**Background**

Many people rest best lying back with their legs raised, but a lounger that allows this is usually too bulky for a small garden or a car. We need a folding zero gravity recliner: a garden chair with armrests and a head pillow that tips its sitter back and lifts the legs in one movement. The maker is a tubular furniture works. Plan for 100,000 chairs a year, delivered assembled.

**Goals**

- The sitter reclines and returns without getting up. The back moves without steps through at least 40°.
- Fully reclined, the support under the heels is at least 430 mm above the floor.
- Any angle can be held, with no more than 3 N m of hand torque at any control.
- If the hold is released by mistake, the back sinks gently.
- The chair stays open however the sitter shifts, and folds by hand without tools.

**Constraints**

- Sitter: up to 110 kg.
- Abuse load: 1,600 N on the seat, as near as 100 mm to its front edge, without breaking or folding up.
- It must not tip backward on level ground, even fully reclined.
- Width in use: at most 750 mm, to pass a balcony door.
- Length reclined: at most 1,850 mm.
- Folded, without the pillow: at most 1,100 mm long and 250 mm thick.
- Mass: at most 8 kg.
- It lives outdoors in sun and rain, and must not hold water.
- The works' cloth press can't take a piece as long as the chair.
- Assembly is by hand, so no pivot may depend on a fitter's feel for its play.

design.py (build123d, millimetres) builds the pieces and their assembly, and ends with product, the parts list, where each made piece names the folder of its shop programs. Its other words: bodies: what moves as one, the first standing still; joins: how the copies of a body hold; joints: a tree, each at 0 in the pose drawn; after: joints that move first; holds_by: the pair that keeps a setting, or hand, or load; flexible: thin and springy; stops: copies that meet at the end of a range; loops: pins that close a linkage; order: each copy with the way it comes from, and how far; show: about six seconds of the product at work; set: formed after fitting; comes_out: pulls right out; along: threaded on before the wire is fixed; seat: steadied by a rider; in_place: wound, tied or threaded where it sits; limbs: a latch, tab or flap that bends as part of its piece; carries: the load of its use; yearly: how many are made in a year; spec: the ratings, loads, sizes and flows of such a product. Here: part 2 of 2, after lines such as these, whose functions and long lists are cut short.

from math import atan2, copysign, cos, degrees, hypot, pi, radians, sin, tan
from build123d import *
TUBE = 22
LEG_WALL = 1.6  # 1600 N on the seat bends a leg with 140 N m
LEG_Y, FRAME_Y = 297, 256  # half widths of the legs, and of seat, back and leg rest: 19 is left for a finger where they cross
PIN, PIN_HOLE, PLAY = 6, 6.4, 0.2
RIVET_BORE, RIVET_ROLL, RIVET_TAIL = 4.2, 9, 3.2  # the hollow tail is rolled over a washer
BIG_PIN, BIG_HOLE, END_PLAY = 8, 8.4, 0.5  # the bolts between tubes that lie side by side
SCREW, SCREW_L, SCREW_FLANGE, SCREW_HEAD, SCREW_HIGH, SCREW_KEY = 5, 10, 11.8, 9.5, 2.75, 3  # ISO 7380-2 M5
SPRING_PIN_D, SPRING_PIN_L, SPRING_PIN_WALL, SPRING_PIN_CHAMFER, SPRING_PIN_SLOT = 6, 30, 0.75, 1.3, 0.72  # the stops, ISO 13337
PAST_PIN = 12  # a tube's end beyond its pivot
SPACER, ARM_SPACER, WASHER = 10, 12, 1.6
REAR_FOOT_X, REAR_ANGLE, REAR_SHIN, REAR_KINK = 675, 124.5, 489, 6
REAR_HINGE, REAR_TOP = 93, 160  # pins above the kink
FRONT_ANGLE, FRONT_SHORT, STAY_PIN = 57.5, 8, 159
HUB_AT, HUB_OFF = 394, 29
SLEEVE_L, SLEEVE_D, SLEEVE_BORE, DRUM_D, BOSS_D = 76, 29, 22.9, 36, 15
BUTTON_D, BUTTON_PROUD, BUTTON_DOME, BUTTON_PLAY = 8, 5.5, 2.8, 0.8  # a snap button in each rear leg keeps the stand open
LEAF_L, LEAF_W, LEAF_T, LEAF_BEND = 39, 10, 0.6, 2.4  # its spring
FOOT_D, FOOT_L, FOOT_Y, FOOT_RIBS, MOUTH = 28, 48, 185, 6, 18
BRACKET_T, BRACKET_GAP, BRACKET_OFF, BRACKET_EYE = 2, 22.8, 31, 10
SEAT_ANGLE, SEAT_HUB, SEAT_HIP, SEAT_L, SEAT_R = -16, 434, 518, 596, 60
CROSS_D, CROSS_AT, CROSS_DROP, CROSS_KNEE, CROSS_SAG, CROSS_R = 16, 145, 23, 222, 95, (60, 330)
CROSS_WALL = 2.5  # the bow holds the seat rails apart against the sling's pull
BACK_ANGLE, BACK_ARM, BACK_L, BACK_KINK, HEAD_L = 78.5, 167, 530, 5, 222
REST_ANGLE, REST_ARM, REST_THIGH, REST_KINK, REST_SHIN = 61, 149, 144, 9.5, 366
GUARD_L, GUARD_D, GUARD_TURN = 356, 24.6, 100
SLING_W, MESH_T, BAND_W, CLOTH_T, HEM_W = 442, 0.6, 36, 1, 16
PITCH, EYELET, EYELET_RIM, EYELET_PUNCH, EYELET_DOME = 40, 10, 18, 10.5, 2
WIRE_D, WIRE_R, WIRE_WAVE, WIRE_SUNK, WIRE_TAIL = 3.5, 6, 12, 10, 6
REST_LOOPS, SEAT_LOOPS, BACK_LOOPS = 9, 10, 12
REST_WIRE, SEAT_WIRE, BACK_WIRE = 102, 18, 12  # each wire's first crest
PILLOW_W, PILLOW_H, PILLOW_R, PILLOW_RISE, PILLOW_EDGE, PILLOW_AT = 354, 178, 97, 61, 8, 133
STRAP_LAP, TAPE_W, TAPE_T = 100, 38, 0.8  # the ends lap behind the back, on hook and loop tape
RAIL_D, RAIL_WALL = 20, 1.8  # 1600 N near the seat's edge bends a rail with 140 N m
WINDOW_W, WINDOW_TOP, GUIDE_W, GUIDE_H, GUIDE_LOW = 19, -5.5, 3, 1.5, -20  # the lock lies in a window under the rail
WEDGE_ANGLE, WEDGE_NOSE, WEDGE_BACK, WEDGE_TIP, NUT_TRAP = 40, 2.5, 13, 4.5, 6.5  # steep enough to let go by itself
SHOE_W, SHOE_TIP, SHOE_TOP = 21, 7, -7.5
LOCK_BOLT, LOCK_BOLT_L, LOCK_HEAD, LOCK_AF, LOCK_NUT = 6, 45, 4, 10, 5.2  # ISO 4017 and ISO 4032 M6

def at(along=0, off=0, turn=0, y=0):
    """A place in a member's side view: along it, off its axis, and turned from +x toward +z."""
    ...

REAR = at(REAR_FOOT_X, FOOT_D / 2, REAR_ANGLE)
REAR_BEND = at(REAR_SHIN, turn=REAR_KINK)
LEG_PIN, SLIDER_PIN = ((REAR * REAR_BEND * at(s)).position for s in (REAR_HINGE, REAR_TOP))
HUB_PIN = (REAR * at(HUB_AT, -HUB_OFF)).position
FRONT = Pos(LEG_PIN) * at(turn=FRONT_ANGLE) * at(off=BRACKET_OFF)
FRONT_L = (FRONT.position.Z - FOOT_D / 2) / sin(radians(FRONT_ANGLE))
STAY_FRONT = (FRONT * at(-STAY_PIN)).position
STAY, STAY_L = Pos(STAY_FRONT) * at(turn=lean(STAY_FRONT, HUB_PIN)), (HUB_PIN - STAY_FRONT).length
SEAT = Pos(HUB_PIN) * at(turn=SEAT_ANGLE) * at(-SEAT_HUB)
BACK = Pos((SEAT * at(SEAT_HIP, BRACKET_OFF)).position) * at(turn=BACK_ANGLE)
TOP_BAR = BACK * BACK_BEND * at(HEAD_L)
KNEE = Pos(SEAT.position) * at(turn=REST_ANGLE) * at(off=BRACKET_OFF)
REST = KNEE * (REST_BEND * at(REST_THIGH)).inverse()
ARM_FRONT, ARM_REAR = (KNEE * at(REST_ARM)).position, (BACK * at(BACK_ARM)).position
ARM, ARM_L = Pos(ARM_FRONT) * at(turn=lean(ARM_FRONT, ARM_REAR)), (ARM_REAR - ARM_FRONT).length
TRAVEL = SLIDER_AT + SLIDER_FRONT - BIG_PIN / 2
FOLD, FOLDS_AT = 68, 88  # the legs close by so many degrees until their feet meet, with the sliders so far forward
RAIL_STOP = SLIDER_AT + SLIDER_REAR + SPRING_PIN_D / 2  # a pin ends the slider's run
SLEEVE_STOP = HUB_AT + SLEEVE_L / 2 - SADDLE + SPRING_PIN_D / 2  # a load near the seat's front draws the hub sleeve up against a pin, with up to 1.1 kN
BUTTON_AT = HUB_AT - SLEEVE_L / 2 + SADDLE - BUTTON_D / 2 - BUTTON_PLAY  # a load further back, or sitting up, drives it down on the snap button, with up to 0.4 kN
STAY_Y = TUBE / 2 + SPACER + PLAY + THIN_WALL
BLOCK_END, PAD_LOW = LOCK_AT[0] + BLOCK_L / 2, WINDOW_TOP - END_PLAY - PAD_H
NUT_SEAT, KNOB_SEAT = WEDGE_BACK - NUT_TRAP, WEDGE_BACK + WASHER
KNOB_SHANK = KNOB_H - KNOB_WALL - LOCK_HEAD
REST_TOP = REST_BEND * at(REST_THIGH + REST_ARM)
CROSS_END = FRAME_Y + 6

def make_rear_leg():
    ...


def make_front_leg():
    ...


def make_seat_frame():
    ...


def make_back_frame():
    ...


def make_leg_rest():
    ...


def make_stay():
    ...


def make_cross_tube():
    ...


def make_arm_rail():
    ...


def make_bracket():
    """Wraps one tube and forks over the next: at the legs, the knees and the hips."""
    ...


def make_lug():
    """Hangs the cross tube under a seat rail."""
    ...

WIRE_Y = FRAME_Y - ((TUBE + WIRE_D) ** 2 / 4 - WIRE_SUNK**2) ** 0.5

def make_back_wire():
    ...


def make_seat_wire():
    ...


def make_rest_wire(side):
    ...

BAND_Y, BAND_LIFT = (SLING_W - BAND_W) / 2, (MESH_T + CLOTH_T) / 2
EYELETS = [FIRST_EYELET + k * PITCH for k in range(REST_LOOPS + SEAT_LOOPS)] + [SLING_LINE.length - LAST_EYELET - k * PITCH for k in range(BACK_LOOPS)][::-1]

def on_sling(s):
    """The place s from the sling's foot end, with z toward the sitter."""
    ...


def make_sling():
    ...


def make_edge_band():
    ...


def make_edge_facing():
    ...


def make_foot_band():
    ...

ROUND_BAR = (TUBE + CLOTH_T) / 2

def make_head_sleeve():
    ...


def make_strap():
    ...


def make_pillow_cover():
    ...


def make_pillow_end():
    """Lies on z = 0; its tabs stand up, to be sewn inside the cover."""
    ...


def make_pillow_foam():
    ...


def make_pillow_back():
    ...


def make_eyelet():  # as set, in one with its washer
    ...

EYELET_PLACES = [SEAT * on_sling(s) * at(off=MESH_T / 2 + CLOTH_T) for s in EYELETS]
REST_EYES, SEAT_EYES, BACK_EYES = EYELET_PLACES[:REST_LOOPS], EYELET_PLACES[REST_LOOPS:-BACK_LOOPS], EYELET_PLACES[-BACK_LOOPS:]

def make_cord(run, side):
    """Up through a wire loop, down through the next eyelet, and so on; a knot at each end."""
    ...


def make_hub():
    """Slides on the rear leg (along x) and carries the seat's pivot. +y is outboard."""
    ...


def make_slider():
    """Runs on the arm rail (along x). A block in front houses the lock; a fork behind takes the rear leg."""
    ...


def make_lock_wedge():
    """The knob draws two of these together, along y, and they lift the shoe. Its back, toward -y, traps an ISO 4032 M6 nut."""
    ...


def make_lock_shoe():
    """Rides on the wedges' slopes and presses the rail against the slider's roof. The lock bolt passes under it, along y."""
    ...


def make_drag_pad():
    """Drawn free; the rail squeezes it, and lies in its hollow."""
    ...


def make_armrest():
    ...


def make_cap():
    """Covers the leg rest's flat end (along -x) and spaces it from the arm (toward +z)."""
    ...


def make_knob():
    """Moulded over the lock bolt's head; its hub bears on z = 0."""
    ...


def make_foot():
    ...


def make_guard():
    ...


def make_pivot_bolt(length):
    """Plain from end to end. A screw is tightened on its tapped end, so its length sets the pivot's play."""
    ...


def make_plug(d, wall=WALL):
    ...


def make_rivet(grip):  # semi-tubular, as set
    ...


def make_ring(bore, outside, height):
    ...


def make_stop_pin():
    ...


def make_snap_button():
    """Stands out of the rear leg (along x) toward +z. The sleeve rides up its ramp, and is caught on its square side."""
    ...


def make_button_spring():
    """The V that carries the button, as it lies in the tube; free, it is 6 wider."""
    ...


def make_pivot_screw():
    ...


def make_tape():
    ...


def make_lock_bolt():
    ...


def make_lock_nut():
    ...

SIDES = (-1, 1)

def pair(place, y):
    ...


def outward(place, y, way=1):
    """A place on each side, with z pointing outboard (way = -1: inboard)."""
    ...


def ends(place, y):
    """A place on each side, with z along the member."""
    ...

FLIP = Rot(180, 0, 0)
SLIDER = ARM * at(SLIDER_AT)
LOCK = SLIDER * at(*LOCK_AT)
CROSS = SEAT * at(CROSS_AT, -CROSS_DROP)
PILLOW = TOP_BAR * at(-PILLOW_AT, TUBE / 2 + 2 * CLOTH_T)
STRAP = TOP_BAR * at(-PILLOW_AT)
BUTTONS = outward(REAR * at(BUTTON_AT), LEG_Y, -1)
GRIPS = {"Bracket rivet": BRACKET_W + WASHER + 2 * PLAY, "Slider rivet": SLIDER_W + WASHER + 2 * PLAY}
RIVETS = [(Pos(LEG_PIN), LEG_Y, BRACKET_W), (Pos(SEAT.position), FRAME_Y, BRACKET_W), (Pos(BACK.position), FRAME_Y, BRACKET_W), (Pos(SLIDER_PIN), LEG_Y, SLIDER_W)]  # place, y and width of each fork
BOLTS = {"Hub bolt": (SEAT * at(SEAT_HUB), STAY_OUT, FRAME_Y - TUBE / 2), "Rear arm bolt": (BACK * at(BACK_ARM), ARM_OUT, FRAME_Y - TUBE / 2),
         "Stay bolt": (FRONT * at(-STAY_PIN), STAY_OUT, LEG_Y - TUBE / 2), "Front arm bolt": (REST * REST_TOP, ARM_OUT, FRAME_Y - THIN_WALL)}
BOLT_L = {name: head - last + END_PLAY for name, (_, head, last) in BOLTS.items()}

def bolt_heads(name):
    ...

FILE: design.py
def rivet_heads(forks):
    return [p for place, y, width in forks for p in outward(place, y + width / 2 + 2 * PLAY)]


if __name__ == "__main__":
    bracket, lug, stay, hub, foot, rail, armrest, slider = make_bracket(), make_lug(), make_stay(), make_hub(), make_foot(), make_arm_rail(), make_armrest(), make_slider()
    cap, knob, lock_bolt, stop_pin, band, eyelet = make_cap(), make_knob(), make_lock_bolt(), make_stop_pin(), make_edge_band(), make_eyelet()

    back_wire, seat_wire, facing, foot_band, pillow_end, tape = make_back_wire(), make_seat_wire(), make_edge_facing(), make_foot_band(), make_pillow_end(), make_tape()
    wedge, shoe, pad, lock_nut = make_lock_wedge(), make_lock_shoe(), make_drag_pad(), make_lock_nut()
    snap_button, button_spring, pivot_screw = make_snap_button(), make_button_spring(), make_pivot_screw()
    rivet = {name: make_rivet(grip) for name, grip in GRIPS.items()}
    bolt = {name: make_pivot_bolt(length) for name, length in BOLT_L.items()}
    plug, leg_plug, cross_plug, rail_plug = make_plug(TUBE), make_plug(TUBE, LEG_WALL), make_plug(CROSS_D, CROSS_WALL), make_plug(RAIL_D, RAIL_WALL)
    stay_spacer, arm_spacer = make_ring(BIG_HOLE, BOSS_D, SPACER), make_ring(BIG_HOLE, BOSS_D, ARM_SPACER)
    knob_washer, rivet_washer = make_ring(PIN_HOLE, 18, WASHER), make_ring(PIN_HOLE, 12, WASHER)
    turned_over = at(off=-WIRE_SUNK) * FLIP * at(off=WIRE_SUNK)
    assembly = Compound(children=[
        REAR * make_rear_leg(),  # Rear leg-1
        FRONT * make_front_leg(),  # Front leg-1
        SEAT * make_seat_frame(),  # Seat frame-1
        BACK * make_back_frame(),  # Back frame-1
        REST * make_leg_rest(),  # Leg rest-1
        CROSS * make_cross_tube(),  # Cross tube-1
        *[p * lug for p in pair(CROSS, FRAME_Y)],  # Lug
        *[p * FLIP * bracket for p in pair(FRONT, LEG_Y) + pair(KNEE, FRAME_Y)],  # Bracket
        *[p * bracket for p in pair(SEAT * at(SEAT_HIP), FRAME_Y)],  # Bracket
        *[p * stay for p in pair(STAY, LEG_Y + STAY_Y)],  # Stay
        *[p * FLIP * Rot(0, 0, turn) * hub for p, turn in zip(pair(REAR * at(HUB_AT), LEG_Y), (0, 180))],  # Hub sleeve
        *[p * Rot(90, 0, 0) * foot for x in (REAR_FOOT_X, (FRONT * at(-FRONT_L)).position.X) for p in pair(at(x, FOOT_D / 2), FOOT_Y)],  # Foot
        REST * at(turn=GUARD_TURN) * Rot(90, 0, 0) * make_guard(),  # Guard-1
        *[p * turn * back_wire for p, turn in zip(pair(BACK * at(BACK_WIRE), WIRE_Y), (turned_over, at()))],  # Back wire
        *[p * turn * seat_wire for p, turn in zip(pair(SEAT * at(SEAT_WIRE), WIRE_Y), (turned_over, at()))],  # Seat wire
        REST * at(y=-WIRE_Y) * make_rest_wire(-1),  # Left rest wire-1
        REST * at(y=WIRE_Y) * make_rest_wire(1),  # Right rest wire-1
        *[p * armrest for p in pair(ARM, LEG_Y)],  # Armrest
        *[p * rail for p in pair(ARM, LEG_Y)],  # Arm rail
        *[p * slider for p in pair(SLIDER, LEG_Y)],  # Slider
        *[p * Rot(0, 0, turn) * wedge for turn in (0, 180) for p in pair(LOCK, LEG_Y)],  # Lock wedge
        *[p * shoe for p in pair(LOCK, LEG_Y)],  # Lock shoe
        *[p * pad for p in pair(SLIDER * at(BLOCK_END + PLAY, PAD_LOW), LEG_Y)],  # Drag pad
        *[p * cap for p in outward(REST * REST_TOP, FRAME_Y)],  # Cap
        *[p * knob for p in outward(LOCK, LEG_Y + KNOB_SEAT)],  # Knob
        *[p * lock_bolt for p in outward(LOCK, LEG_Y + KNOB_SEAT + KNOB_SHANK)],  # Lock bolt
        *[p * knob_washer for p in outward(LOCK, LEG_Y + WEDGE_BACK)],  # Knob washer
        *[p * lock_nut for p in outward(LOCK, LEG_Y - NUT_SEAT, -1)],  # Lock nut
        *[p * bolt["Hub bolt"] for p in bolt_heads("Hub bolt")],  # Hub bolt
        *[p * bolt["Rear arm bolt"] for p in bolt_heads("Rear arm bolt")],  # Rear arm bolt
        *[p * bolt["Stay bolt"] for p in bolt_heads("Stay bolt")],  # Stay bolt
        *[p * bolt["Front arm bolt"] for p in bolt_heads("Front arm bolt")],  # Front arm bolt
        *[p * pivot_screw for place, _, last in BOLTS.values() for p in outward(place, last - END_PLAY, -1)],  # Pivot screw
        *[p * rivet["Bracket rivet"] for p in rivet_heads(RIVETS[:3])],  # Bracket rivet
        *[p * rivet["Slider rivet"] for p in rivet_heads(RIVETS[3:])],  # Slider rivet
        *[p * rivet_washer for place, y, width in RIVETS for p in outward(place, y - width / 2, -1)],  # Rivet washer
        *[p * snap_button for p in BUTTONS],  # Snap button
        *[p * button_spring for p in BUTTONS],  # Button spring
        *[p * Rot(0, 0, 90) * stop_pin for place in (REAR * at(SLEEVE_STOP), ARM * at(RAIL_STOP)) for p in outward(place, LEG_Y + SPRING_PIN_L / 2)],  # Stop pin
        *[p * stay_spacer for p in outward(STAY, LEG_Y + TUBE / 2)],  # Stay spacer
        *[p * arm_spacer for p in outward(ARM * at(ARM_L), FRAME_Y + TUBE / 2)],  # Arm spacer
        *[p * leg_plug for p in ends(REAR * REAR_BEND * at(REAR_TOP + PAST_PIN), LEG_Y) + ends(FRONT * at(-FRONT_SHORT), LEG_Y)],  # Leg plug
        *[p * plug for p in ends(SEAT * at(-PAST_PIN, turn=180), FRAME_Y) + ends(BACK * at(-PAST_PIN, turn=180), FRAME_Y)],  # Tube plug
        *[p * cross_plug for p in outward(CROSS, CROSS_END)],  # Cross tube plug
        *[p * rail_plug for p in ends(ARM * at(-PAST_PIN, turn=180), LEG_Y) + ends(ARM * at(ARM_L + PAST_PIN), LEG_Y)],  # Rail plug
        SEAT * make_sling(),  # Sling-1
        *[p * band for p in pair(SEAT, BAND_Y)],  # Edge band
        *[p * facing for p in pair(SEAT, BAND_Y)],  # Edge facing
        *[SEAT * on_sling(0) * at(off=z - CLOTH_T / 2) * foot_band for z in (BAND_LIFT, -BAND_LIFT)],  # Foot band
        TOP_BAR * make_head_sleeve(),  # Head sleeve-1
        *[p * eyelet for place in EYELET_PLACES for p in pair(place, BAND_Y)],  # Eyelet
        make_cord("Rest", -1),  # Left rest cord-1
        make_cord("Rest", 1),  # Right rest cord-1
        make_cord("Seat", -1),  # Left seat cord-1
        make_cord("Seat", 1),  # Right seat cord-1
        make_cord("Back", -1),  # Left back cord-1
        make_cord("Back", 1),  # Right back cord-1
        STRAP * make_strap(),  # Strap-1
        STRAP * at(off=-ROUND_BAR - CLOTH_T / 2) * tape,  # Loop tape-1
        STRAP * at(off=-ROUND_BAR - CLOTH_T / 2 - TAPE_T) * tape,  # Hook tape-1
        PILLOW * make_pillow_back(),  # Pillow back-1
        PILLOW * at(off=CLOTH_T) * make_pillow_foam(),  # Pillow foam-1
        PILLOW * make_pillow_cover(),  # Pillow cover-1
        *[p * Rot(90, 0, 0) * Rot(0, turn, 0) * pillow_end for p, turn in zip(pair(PILLOW, PILLOW_W / 2), (180, 0))],  # Pillow end
    ])


def copies(name, *numbers):
    return [f"{name}-{n}" for n in numbers or (1, 2)]


def made(material, finish, *names, **more):
    return {name: {"folder": name.lower().replace(" ", "_"), "material": material, "finish": finish, **more} for name in names}


def hinge(name, on, moves, place, **more):
    return {"name": name, "type": "hinge", "on": on, "moves": moves, "at": place, "axis": [0, 1, 0], **more}


def eyelets(first, last):
    return copies("Eyelet", *range(2 * first + 1, 2 * last + 1))


def put(names, way=None, travel=60):
    return {"put": names, "from": way, "travel": travel} if way else {"put": names}


def sideways(names, way=1, travel=90):
    """Left and right copies in turn, from outboard (way = -1: from inboard)."""
    return [put([name], [0, way * SIDES[k % 2], 0], travel) for k, name in enumerate(names)]


def group(name, *steps):
    return {"group": name, "steps": list(steps)}


def way(place, x=0, z=0):
    return place.x_axis.direction * x + place.z_axis.direction * z


HANDS = {1: "Left", 2: "Right"}
RUNS = {"rest": eyelets(0, REST_LOOPS), "seat": eyelets(REST_LOOPS, REST_LOOPS + SEAT_LOOPS), "back": eyelets(REST_LOOPS + SEAT_LOOPS, len(EYELETS))}
WIRES = {"rest": ["Left rest wire-1", "Right rest wire-1"], "seat": copies("Seat wire"), "back": copies("Back wire")}
CORDS = {run: [f"{hand} {run} cord-1" for hand in HANDS.values()] for run in RUNS}

CLOTHS = ["Sling-1", *copies("Edge band"), *copies("Edge facing")]
FLAPS = {"leg rest": ("rest", copies("Foot band"), SEAT.position, REST_EYES[0].position), "back": ("back", ["Head sleeve-1"], BACK.position, TOP_BAR.position)}
PLIES = {eyelet: f"Edge {'band' if 0 < k // 2 < len(EYELETS) - 1 else 'facing'}-{k % 2 + 1}" for k, eyelet in enumerate(eyelets(0, len(EYELETS)))}


def flap_box(cloth, body):
    knee_fold = on_sling(EYELETS[REST_LOOPS - 1] + EYELET_RIM / 2 + (3 if "facing" in cloth else 1.5)).position.X
    return {"leg rest": [[-100, -LEG_Y, -REST_SHIN - 50], [knee_fold, LEG_Y, 0]], "back": [[SEAT_HUB - 50, -LEG_Y, BRACKET_OFF], [SEAT_L, LEG_Y, BACK_L + HEAD_L + 50]]}[body]


def carried(cloth, run, end):
    return end if cloth == "Sling-1" else [eyelet for eyelet in RUNS[run] if PLIES[eyelet] == cloth]


SNAP_BUTTON = {"bought": "tube snap button 8 mm, single, ramped head, for 22 mm tube, 770 N", "material": "spring steel", "finish": "zinc steel"}

BUTTON_SUNK = BUTTON_PROUD + LEG_WALL + 1
KNOBS_FREE = {"left lock": 540, "right lock": 540}
BUTTONS_IN = {"left button": 8, "right button": 8}

product = {
    "name": "Folding zero gravity garden recliner",
    "yearly": 100000,
    "pieces": {
        **made("structural steel S355", "black paint", "Rear leg", "Front leg", "Seat frame", "Back frame", "Leg rest", "Cross tube", "Arm rail", "Lug"),
        **made("mild steel S235", "black paint", "Stay", "Bracket", "Back wire", "Seat wire", "Left rest wire", "Right rest wire"),
        **made("PP", "black plastic", "Armrest", "Foot", "Cap"),
        **made("PA6-GF30", "black plastic", "Slider", "Lock wedge", "Lock shoe", "Hub sleeve", "Knob"),
        **made("rubber EPDM", "black rubber", "Drag pad"),
        **made("bolt steel 23MnB4", "zinc steel", *BOLTS),
        **made("PVC", "black plastic", "Guard", flexible=True),
        **made("fabric", "#4a4a4a fabric", "Sling"),  # PVC-coated polyester mesh
        **made("fabric", "black fabric", "Edge band", "Edge facing", "Foot band", "Head sleeve", "Strap", "Pillow cover", "Pillow end", "Pillow back"),  # woven polyester
        **made("foam", "grey foam", "Pillow foam"),
        **{name: {"bought": f"semi-tubular rivet {PIN} x {grip + RIVET_TAIL:.0f}, oval head, steel, grips {grip:.1f}", "material": "zinc steel", "finish": "zinc steel", "grams": 7.5, "set": True}
           for name, grip in GRIPS.items()},
        **{name: {"bought": f"short ribbed tube end plug for tube dia. {d} x 1-{wall}", "material": "polyethylene", "finish": "black plastic", "grams": 1.5}
           for name, d, wall in (("Tube plug", TUBE, 2), ("Leg plug", TUBE, 2), ("Cross tube plug", CROSS_D, CROSS_WALL), ("Rail plug", RAIL_D, 2))},
        **{cord[:-2]: {"bought": "elastic cord 5 mm, braided, cut to length", "material": "rubber", "finish": "black fabric", "grams": 20} for run in RUNS for cord in CORDS[run]},
        "Eyelet": {"bought": "eyelet with washer 10 mm, rim 18, bright-plated brass", "material": "brass", "finish": "chrome", "grams": 1.3},
        **{f"{kind} tape": {"bought": f"sew-on {kind.lower()} tape {TAPE_W} mm, cut to length", "material": "fabric", "finish": "black fabric", "grams": 1} for kind in ("Hook", "Loop")},
        "Pivot screw": {"bought": f"flanged button head socket screw ISO 7380-2 M{SCREW} x {SCREW_L}, 10.9, thread lock patch", "material": "zinc steel", "finish": "zinc steel", "grams": 2.7,
                        "threads": [{"male": True, "d": SCREW, "pitch": 0.8, "from": [0, 0, 0], "to": [0, 0, -SCREW_L]}]},
        "Rivet washer": {"bought": "ISO7089 M6"},
        "Snap button": {**SNAP_BUTTON, "grams": 2.6},
        "Button spring": {**SNAP_BUTTON, "grams": 4.4, "flexible": True},
        "Stop pin": {"bought": "slotted spring pin ISO 13337 6 x 30, light duty, 18 kN", "material": "spring steel", "finish": "zinc steel", "grams": 2.7},
        "Stay spacer": {"bought": "round spacer M8 x 10, bore 8.4, outside 15, nylon", "material": "nylon", "finish": "black plastic", "grams": 1.4},
        "Arm spacer": {"bought": "round spacer M8 x 12, bore 8.4, outside 15, nylon", "material": "nylon", "finish": "black plastic", "grams": 1.7},
        "Lock bolt": {"bought": f"ISO4017 M6x{LOCK_BOLT_L}"},
        "Lock nut": {"bought": "ISO4032 M6"},
        "Knob washer": {"bought": "large or penny washer ISO7093 M6, 18 x 1.6, black zinc", "material": "zinc steel", "finish": "blackened steel", "grams": 2.8},
    },
    "bodies": {  # left and right stays, hubs, arms and sliders are apart, and move alike
        "rear leg": ["Rear leg-1", *copies("Foot"), *copies("Stop pin"), *copies("Button spring"), *copies("Leg plug"), *copies("Slider rivet"), *copies("Rivet washer", 7, 8)],
        "front leg": ["Front leg-1", *copies("Foot", 3, 4), *copies("Bracket"), *copies("Bracket rivet"), *copies("Rivet washer"), *copies("Stay bolt"), *copies("Pivot screw", 5, 6),
                      *copies("Stay spacer"), *copies("Leg plug", 3, 4)],
        "stays": copies("Stay"),
        "hubs": copies("Hub sleeve"),
        "seat": ["Seat frame-1", "Cross tube-1", *copies("Lug"), *copies("Cross tube plug"), *copies("Bracket", 5, 6), *copies("Bracket rivet", 5, 6), *copies("Rivet washer", 5, 6), *copies("Tube plug"),
                 *copies("Hub bolt"), *copies("Pivot screw"), *WIRES["seat"], *CORDS["seat"], *eyelets(0, len(EYELETS)), *CLOTHS, *copies("Foot band"), "Head sleeve-1"],
        "back": ["Back frame-1", *copies("Tube plug", 3, 4), *copies("Rear arm bolt"), *copies("Pivot screw", 3, 4), *copies("Arm spacer"), *WIRES["back"], *CORDS["back"],
                 "Strap-1", "Hook tape-1", "Loop tape-1", "Pillow back-1", "Pillow foam-1", "Pillow cover-1", *copies("Pillow end")],
        "leg rest": ["Leg rest-1", "Guard-1", *copies("Bracket", 3, 4), *copies("Bracket rivet", 3, 4), *copies("Rivet washer", 3, 4), *copies("Cap"), *copies("Front arm bolt"),
                     *copies("Pivot screw", 7, 8), *WIRES["rest"], *CORDS["rest"]],
        "arms": [*copies("Armrest"), *copies("Arm rail"), *copies("Stop pin", 3, 4), *copies("Rail plug", 1, 2, 3, 4)],
        "sliders": [*copies("Slider"), *copies("Lock wedge", 1, 2, 3, 4), *copies("Lock shoe"), *copies("Drag pad"), *copies("Lock nut"), *copies("Knob washer")],
        "left button": ["Snap button-1"],
        "right button": ["Snap button-2"],
        "left knob": ["Knob-1", "Lock bolt-1"],
        "right knob": ["Knob-2", "Lock bolt-2"],
    },
    "joins": [
        *[[f"Bracket-{n}", frame, "weld"] for n, frame in enumerate(["Front leg-1"] * 2 + ["Leg rest-1"] * 2 + ["Seat frame-1"] * 2, 1)],  # MIG; TIG on the leg rest's thin wall
        *[[lug, tube, "weld"] for lug in copies("Lug") for tube in ("Seat frame-1", "Cross tube-1")],
        *[[wire, frame, "weld"] for run, frame in zip(WIRES, ("Leg rest-1", "Seat frame-1", "Back frame-1")) for wire in WIRES[run]],  # resistance welded at each crest
        *[[f"Leg plug-{n}", "Rear leg-1" if n < 3 else "Front leg-1", "press"] for n in (1, 2, 3, 4)],
        *[[f"Tube plug-{n}", "Seat frame-1" if n < 3 else "Back frame-1", "press"] for n in (1, 2, 3, 4)],
        *[[plug, "Cross tube-1", "press"] for plug in copies("Cross tube plug")],
        *[[f"Rail plug-{n}", f"Arm rail-{2 - n % 2}", "press"] for n in (1, 2, 3, 4)],
        *[[f"Stop pin-{n}", tube, "press"] for n, tube in enumerate(["Rear leg-1"] * 2 + copies("Arm rail"), 1)],
        *[[f"Foot-{n}", "Rear leg-1" if n < 3 else "Front leg-1", "snap"] for n in (1, 2, 3, 4)],
        ["Guard-1", "Leg rest-1", "snap"], *[[spring, "Rear leg-1", "clamp"] for spring in copies("Button spring")],  # the V springs apart in the bore
        *[[f"Knob-{n}", f"Lock bolt-{n}", "overmould"] for n in HANDS],
        *[[cloth, "Sling-1", "sew"] for cloth in (*CLOTHS[1:], *copies("Foot band"), "Head sleeve-1")],
        *[[eyelet, ply, "crimp"] for eyelet, ply in PLIES.items()],
        *[[cord, wire, "tie"] for run in RUNS for cord, wire in zip(CORDS[run], WIRES[run])],  # laced through the loops, and held by its end knots
        *[[CORDS["seat"][k % 2], eyelet, "tie"] for k, eyelet in enumerate(RUNS["seat"])],  # all six cords run freely through their eyelets
        ["Pillow back-1", "Strap-1", "sew"], ["Pillow cover-1", "Pillow back-1", "sew"], *[[end, "Pillow cover-1", "sew"] for end in copies("Pillow end")],
        ["Hook tape-1", "Strap-1", "sew"], ["Loop tape-1", "Strap-1", "sew"],
    ],
    "joints": [
        hinge("fold", "rear leg", "front leg", LEG_PIN, axis=[0, -1, 0], range=[0, FOLD], after={**KNOBS_FREE, "recline": FOLDS_AT, **BUTTONS_IN}, lifted=True, holds_by=["Snap button-1", "Hub sleeve-1"]),
        *[hinge(name, "rear leg", name, (p * at(-LEAF_L, (TUBE - LEG_WALL) / 2)).position, axis=p.y_axis.direction, range=[0, angle], flexes=spring)
          for (name, angle), spring, p in zip(BUTTONS_IN.items(), copies("Button spring"), BUTTONS)],
        hinge("stay", "front leg", "stays", STAY_FRONT),
        {"name": "sleeve", "type": "slide", "on": "rear leg", "moves": "hubs", "at": (REAR * at(HUB_AT)).position, "axis": -REAR.x_axis.direction},
        hinge("rock", "hubs", "seat", HUB_PIN),
        hinge("hip", "seat", "back", BACK.position),
        hinge("knee", "seat", "leg rest", SEAT.position),
        hinge("arm", "back", "arms", ARM_REAR),
        {"name": "recline", "type": "slide", "on": "arms", "moves": "sliders", "at": SLIDER.position, "axis": -ARM.x_axis.direction, "range": [0, TRAVEL], "after": {**KNOBS_FREE, "fold": 0}, "holds_by": ["Lock shoe-1", "Arm rail-1"]},
        # At 0 the wedges hold the shoe on the rail: 2.5 N m on a knob presses it with 2.3 kN, which holds 0.9 kN or more against the sitter's 0.6 kN.
        *[{"name": f"{hand.lower()} lock", "type": "screw", "on": "sliders", "moves": f"{hand.lower()} knob", "at": p.position, "axis": p.z_axis.direction, "pitch": 1, "range": [0, 3060], "comes_out": True}
          for hand, p in zip(HANDS.values(), outward(LOCK, LEG_Y))],
    ],
    "loops": [{"between": pin[:2], "at": pin[2], "axis": [0, 1, 0]} for pin in (("stays", "seat", HUB_PIN), ("arms", "leg rest", ARM_FRONT), ("sliders", "rear leg", SLIDER_PIN),
              *[(f"{cloth} {body} flap", body, FLAPS[body][-1]) for cloth in CLOTHS for body in FLAPS])],
    "stops": [{"joint": "recline", "at": 0, "between": ["Slider-1", "Stop pin-3"]}, {"joint": "recline", "at": TRAVEL, "between": ["Slider-1", "Front arm bolt-1"]},
              {"joint": "fold", "at": 0, "between": ["Hub sleeve-1", "Stop pin-1"]}],
    "limbs": [{"name": f"{cloth} {body} flap", "of": cloth, "box": flap_box(cloth, body), "at": pin, "axis": [0, 1, 0], "range": [-90, 50], "with": carried(cloth, run, end)}
              for cloth in CLOTHS for body, (run, end, pin, _) in FLAPS.items()],
    "order": [
        group("front leg", put(["Front leg-1"]), put(copies("Bracket"), way(FRONT, z=1)), put(copies("Leg plug", 3, 4), way(FRONT, 1)), put(copies("Foot", 3, 4), [0, 0, -1])),
        group("seat", put(["Seat frame-1"]), put(copies("Bracket", 5, 6), way(SEAT, z=-1)), put(WIRES["seat"], way(SEAT, z=-1)),
              group("cross tube", put(["Cross tube-1"]), *sideways(copies("Lug"))), put(["@cross tube"], way(SEAT, z=-1)),
              put(copies("Tube plug"), way(SEAT, -1)), *sideways(copies("Cross tube plug"))),
        group("sling", put(["Sling-1"]), put(copies("Edge band"), [-1, 0, 1]), put(copies("Edge facing"), [1, 0, -1]), put(["Foot band-1"], [-1, 0, 0]), put(["Foot band-2"], [1, 0, 0]),
              put(["Head sleeve-1"], [0, 1, 0], SLING_W + 10), *[put(eyelets(k, k + 1), way(place, z=1), 20) for k, place in enumerate(EYELET_PLACES)]),
        group("back", put(["Back frame-1"]), put(WIRES["back"], way(BACK, z=-1)), put(copies("Tube plug", 3, 4), way(BACK, -1)), {"put": ["@sling"], "along": "Back frame-1"}),
        group("leg rest", put(["Leg rest-1"]), put(copies("Bracket", 3, 4), way(KNEE, z=1)), put(WIRES["rest"], way(REST, z=-1)),
              put(["Guard-1"], way(REST * at(turn=GUARD_TURN), z=-1)), *sideways(copies("Cap"))),
        *[group(f"knob {n}", put([f"Lock bolt-{n}"]), put([f"Knob-{n}"], [0, side, 0])) for n, side in zip(HANDS, SIDES)],
        *[group(f"lock {n}", put([f"Slider-{n}"]), {"put": [f"Lock shoe-{n}"], "path": [way(ARM, z=GUIDE_LOW - SHOE_TOP - END_PLAY), [0, 40 * side, 0]]},
                put([f"Lock wedge-{n}"], [0, -1, 0]), put([f"Lock wedge-{n + 2}"], [0, 1, 0]), put([f"Lock nut-{n}"], [0, -side, 0]), put([f"Knob washer-{n}"], [0, side, 0]), put([f"@knob {n}"], [0, side, 0]))
          for n, side in zip(HANDS, SIDES)],
        *[group(f"arm {n}", put([f"Arm rail-{n}"]), put([f"Stop pin-{n + 2}"], [0, side, 0]), put([f"@lock {n}"], way(ARM, -1), 280), put([f"Drag pad-{n}"], [0, -side, 0], 30),
                put([f"Rail plug-{n}"], way(ARM, -1)), put([f"Rail plug-{n + 2}"], way(ARM, 1)), put([f"Armrest-{n}"], way(ARM, z=1))) for n, side in zip(HANDS, SIDES)],
        put(["Rear leg-1"]), *[{"put": [f"Button spring-{n}", f"Snap button-{n}"], "path": [way(p, z=-BUTTON_SUNK), way(REAR, REAR_SHIN - BUTTON_AT), way(REAR * REAR_BEND, 250)]} for n, p in zip(HANDS, BUTTONS)],
        *[{"put": [hub], "along": "Rear leg-1"} for hub in copies("Hub sleeve")], *sideways(copies("Stop pin")),
        put(copies("Leg plug"), way(REAR * REAR_BEND, 1)), put(copies("Foot"), [0, 0, -1]),
        put(["@front leg"], [-1, 0, 0], 120), *sideways(copies("Rivet washer"), -1), *sideways(copies("Bracket rivet")),
        put(["@seat"], [0, 0, 1], 400), *sideways(copies("Stay spacer")), *sideways(copies("Stay")),
        *sideways(copies("Stay bolt") + copies("Hub bolt")), *sideways(copies("Pivot screw", 1, 2, 5, 6), -1),
        put(["@back"], way(BACK, 1)), put(["@leg rest"], [-1, 0, 0], 120), *sideways(copies("Rivet washer", 3, 4, 5, 6), -1, 15), *sideways(copies("Bracket rivet", 3, 4, 5, 6)),
        *[put([f"@arm {n}"], way(ARM, z=1), 120) for n in HANDS], put(copies("Arm spacer"), way(ARM, z=-1)), *sideways(copies("Rivet washer", 7, 8), -1),
        *sideways(copies("Front arm bolt") + copies("Rear arm bolt") + copies("Slider rivet")), *sideways(copies("Pivot screw", 7, 8), -1),
        *[{"put": [screw], "path": [[0, -13 * side, 0], way(BACK, z=60)]} for screw, side in zip(copies("Pivot screw", 3, 4), SIDES)],
        *[{"put": [cord], "in_place": "threaded"} for run in RUNS for cord in CORDS[run]],
        group("pillow", put(["Pillow cover-1"]), put(["Pillow end-1"], [0, -1, 0]), put(["Pillow foam-1"], [0, 1, 0], PILLOW_W + 10), put(["Pillow end-2"], [0, 1, 0]), put(["Pillow back-1"], way(PILLOW, z=-1))),
        {"put": ["Strap-1"], "in_place": "wound"}, put(["Loop tape-1"], way(STRAP, 1)), put(["Hook tape-1"], way(STRAP, 1)),
        put(["@pillow"], way(PILLOW, z=1)),  # tapes and pillow are sewn to the strap before it is laid round the frame
    ],
    "show": [{"move": KNOBS_FREE, "seconds": 0.7}, {"move": {"recline": TRAVEL, "fold": 0}, "seconds": 2}, {"move": {"recline": FOLDS_AT, "fold": 0, **BUTTONS_IN}, "seconds": 0.8},
             {"move": {"recline": FOLDS_AT, "fold": FOLD}, "seconds": 1.5}, {"move": {"recline": 0, "fold": 0}, "seconds": 1.5},
             {"move": dict.fromkeys([*KNOBS_FREE, *BUTTONS_IN], 0), "seconds": 0.5}],
    "carries": [{"on": ["Sling-1"], "newtons": 1100}],
    "spec": {"size": [880, 650, 1100], "grams": 8000, "use": "outdoor"},
}
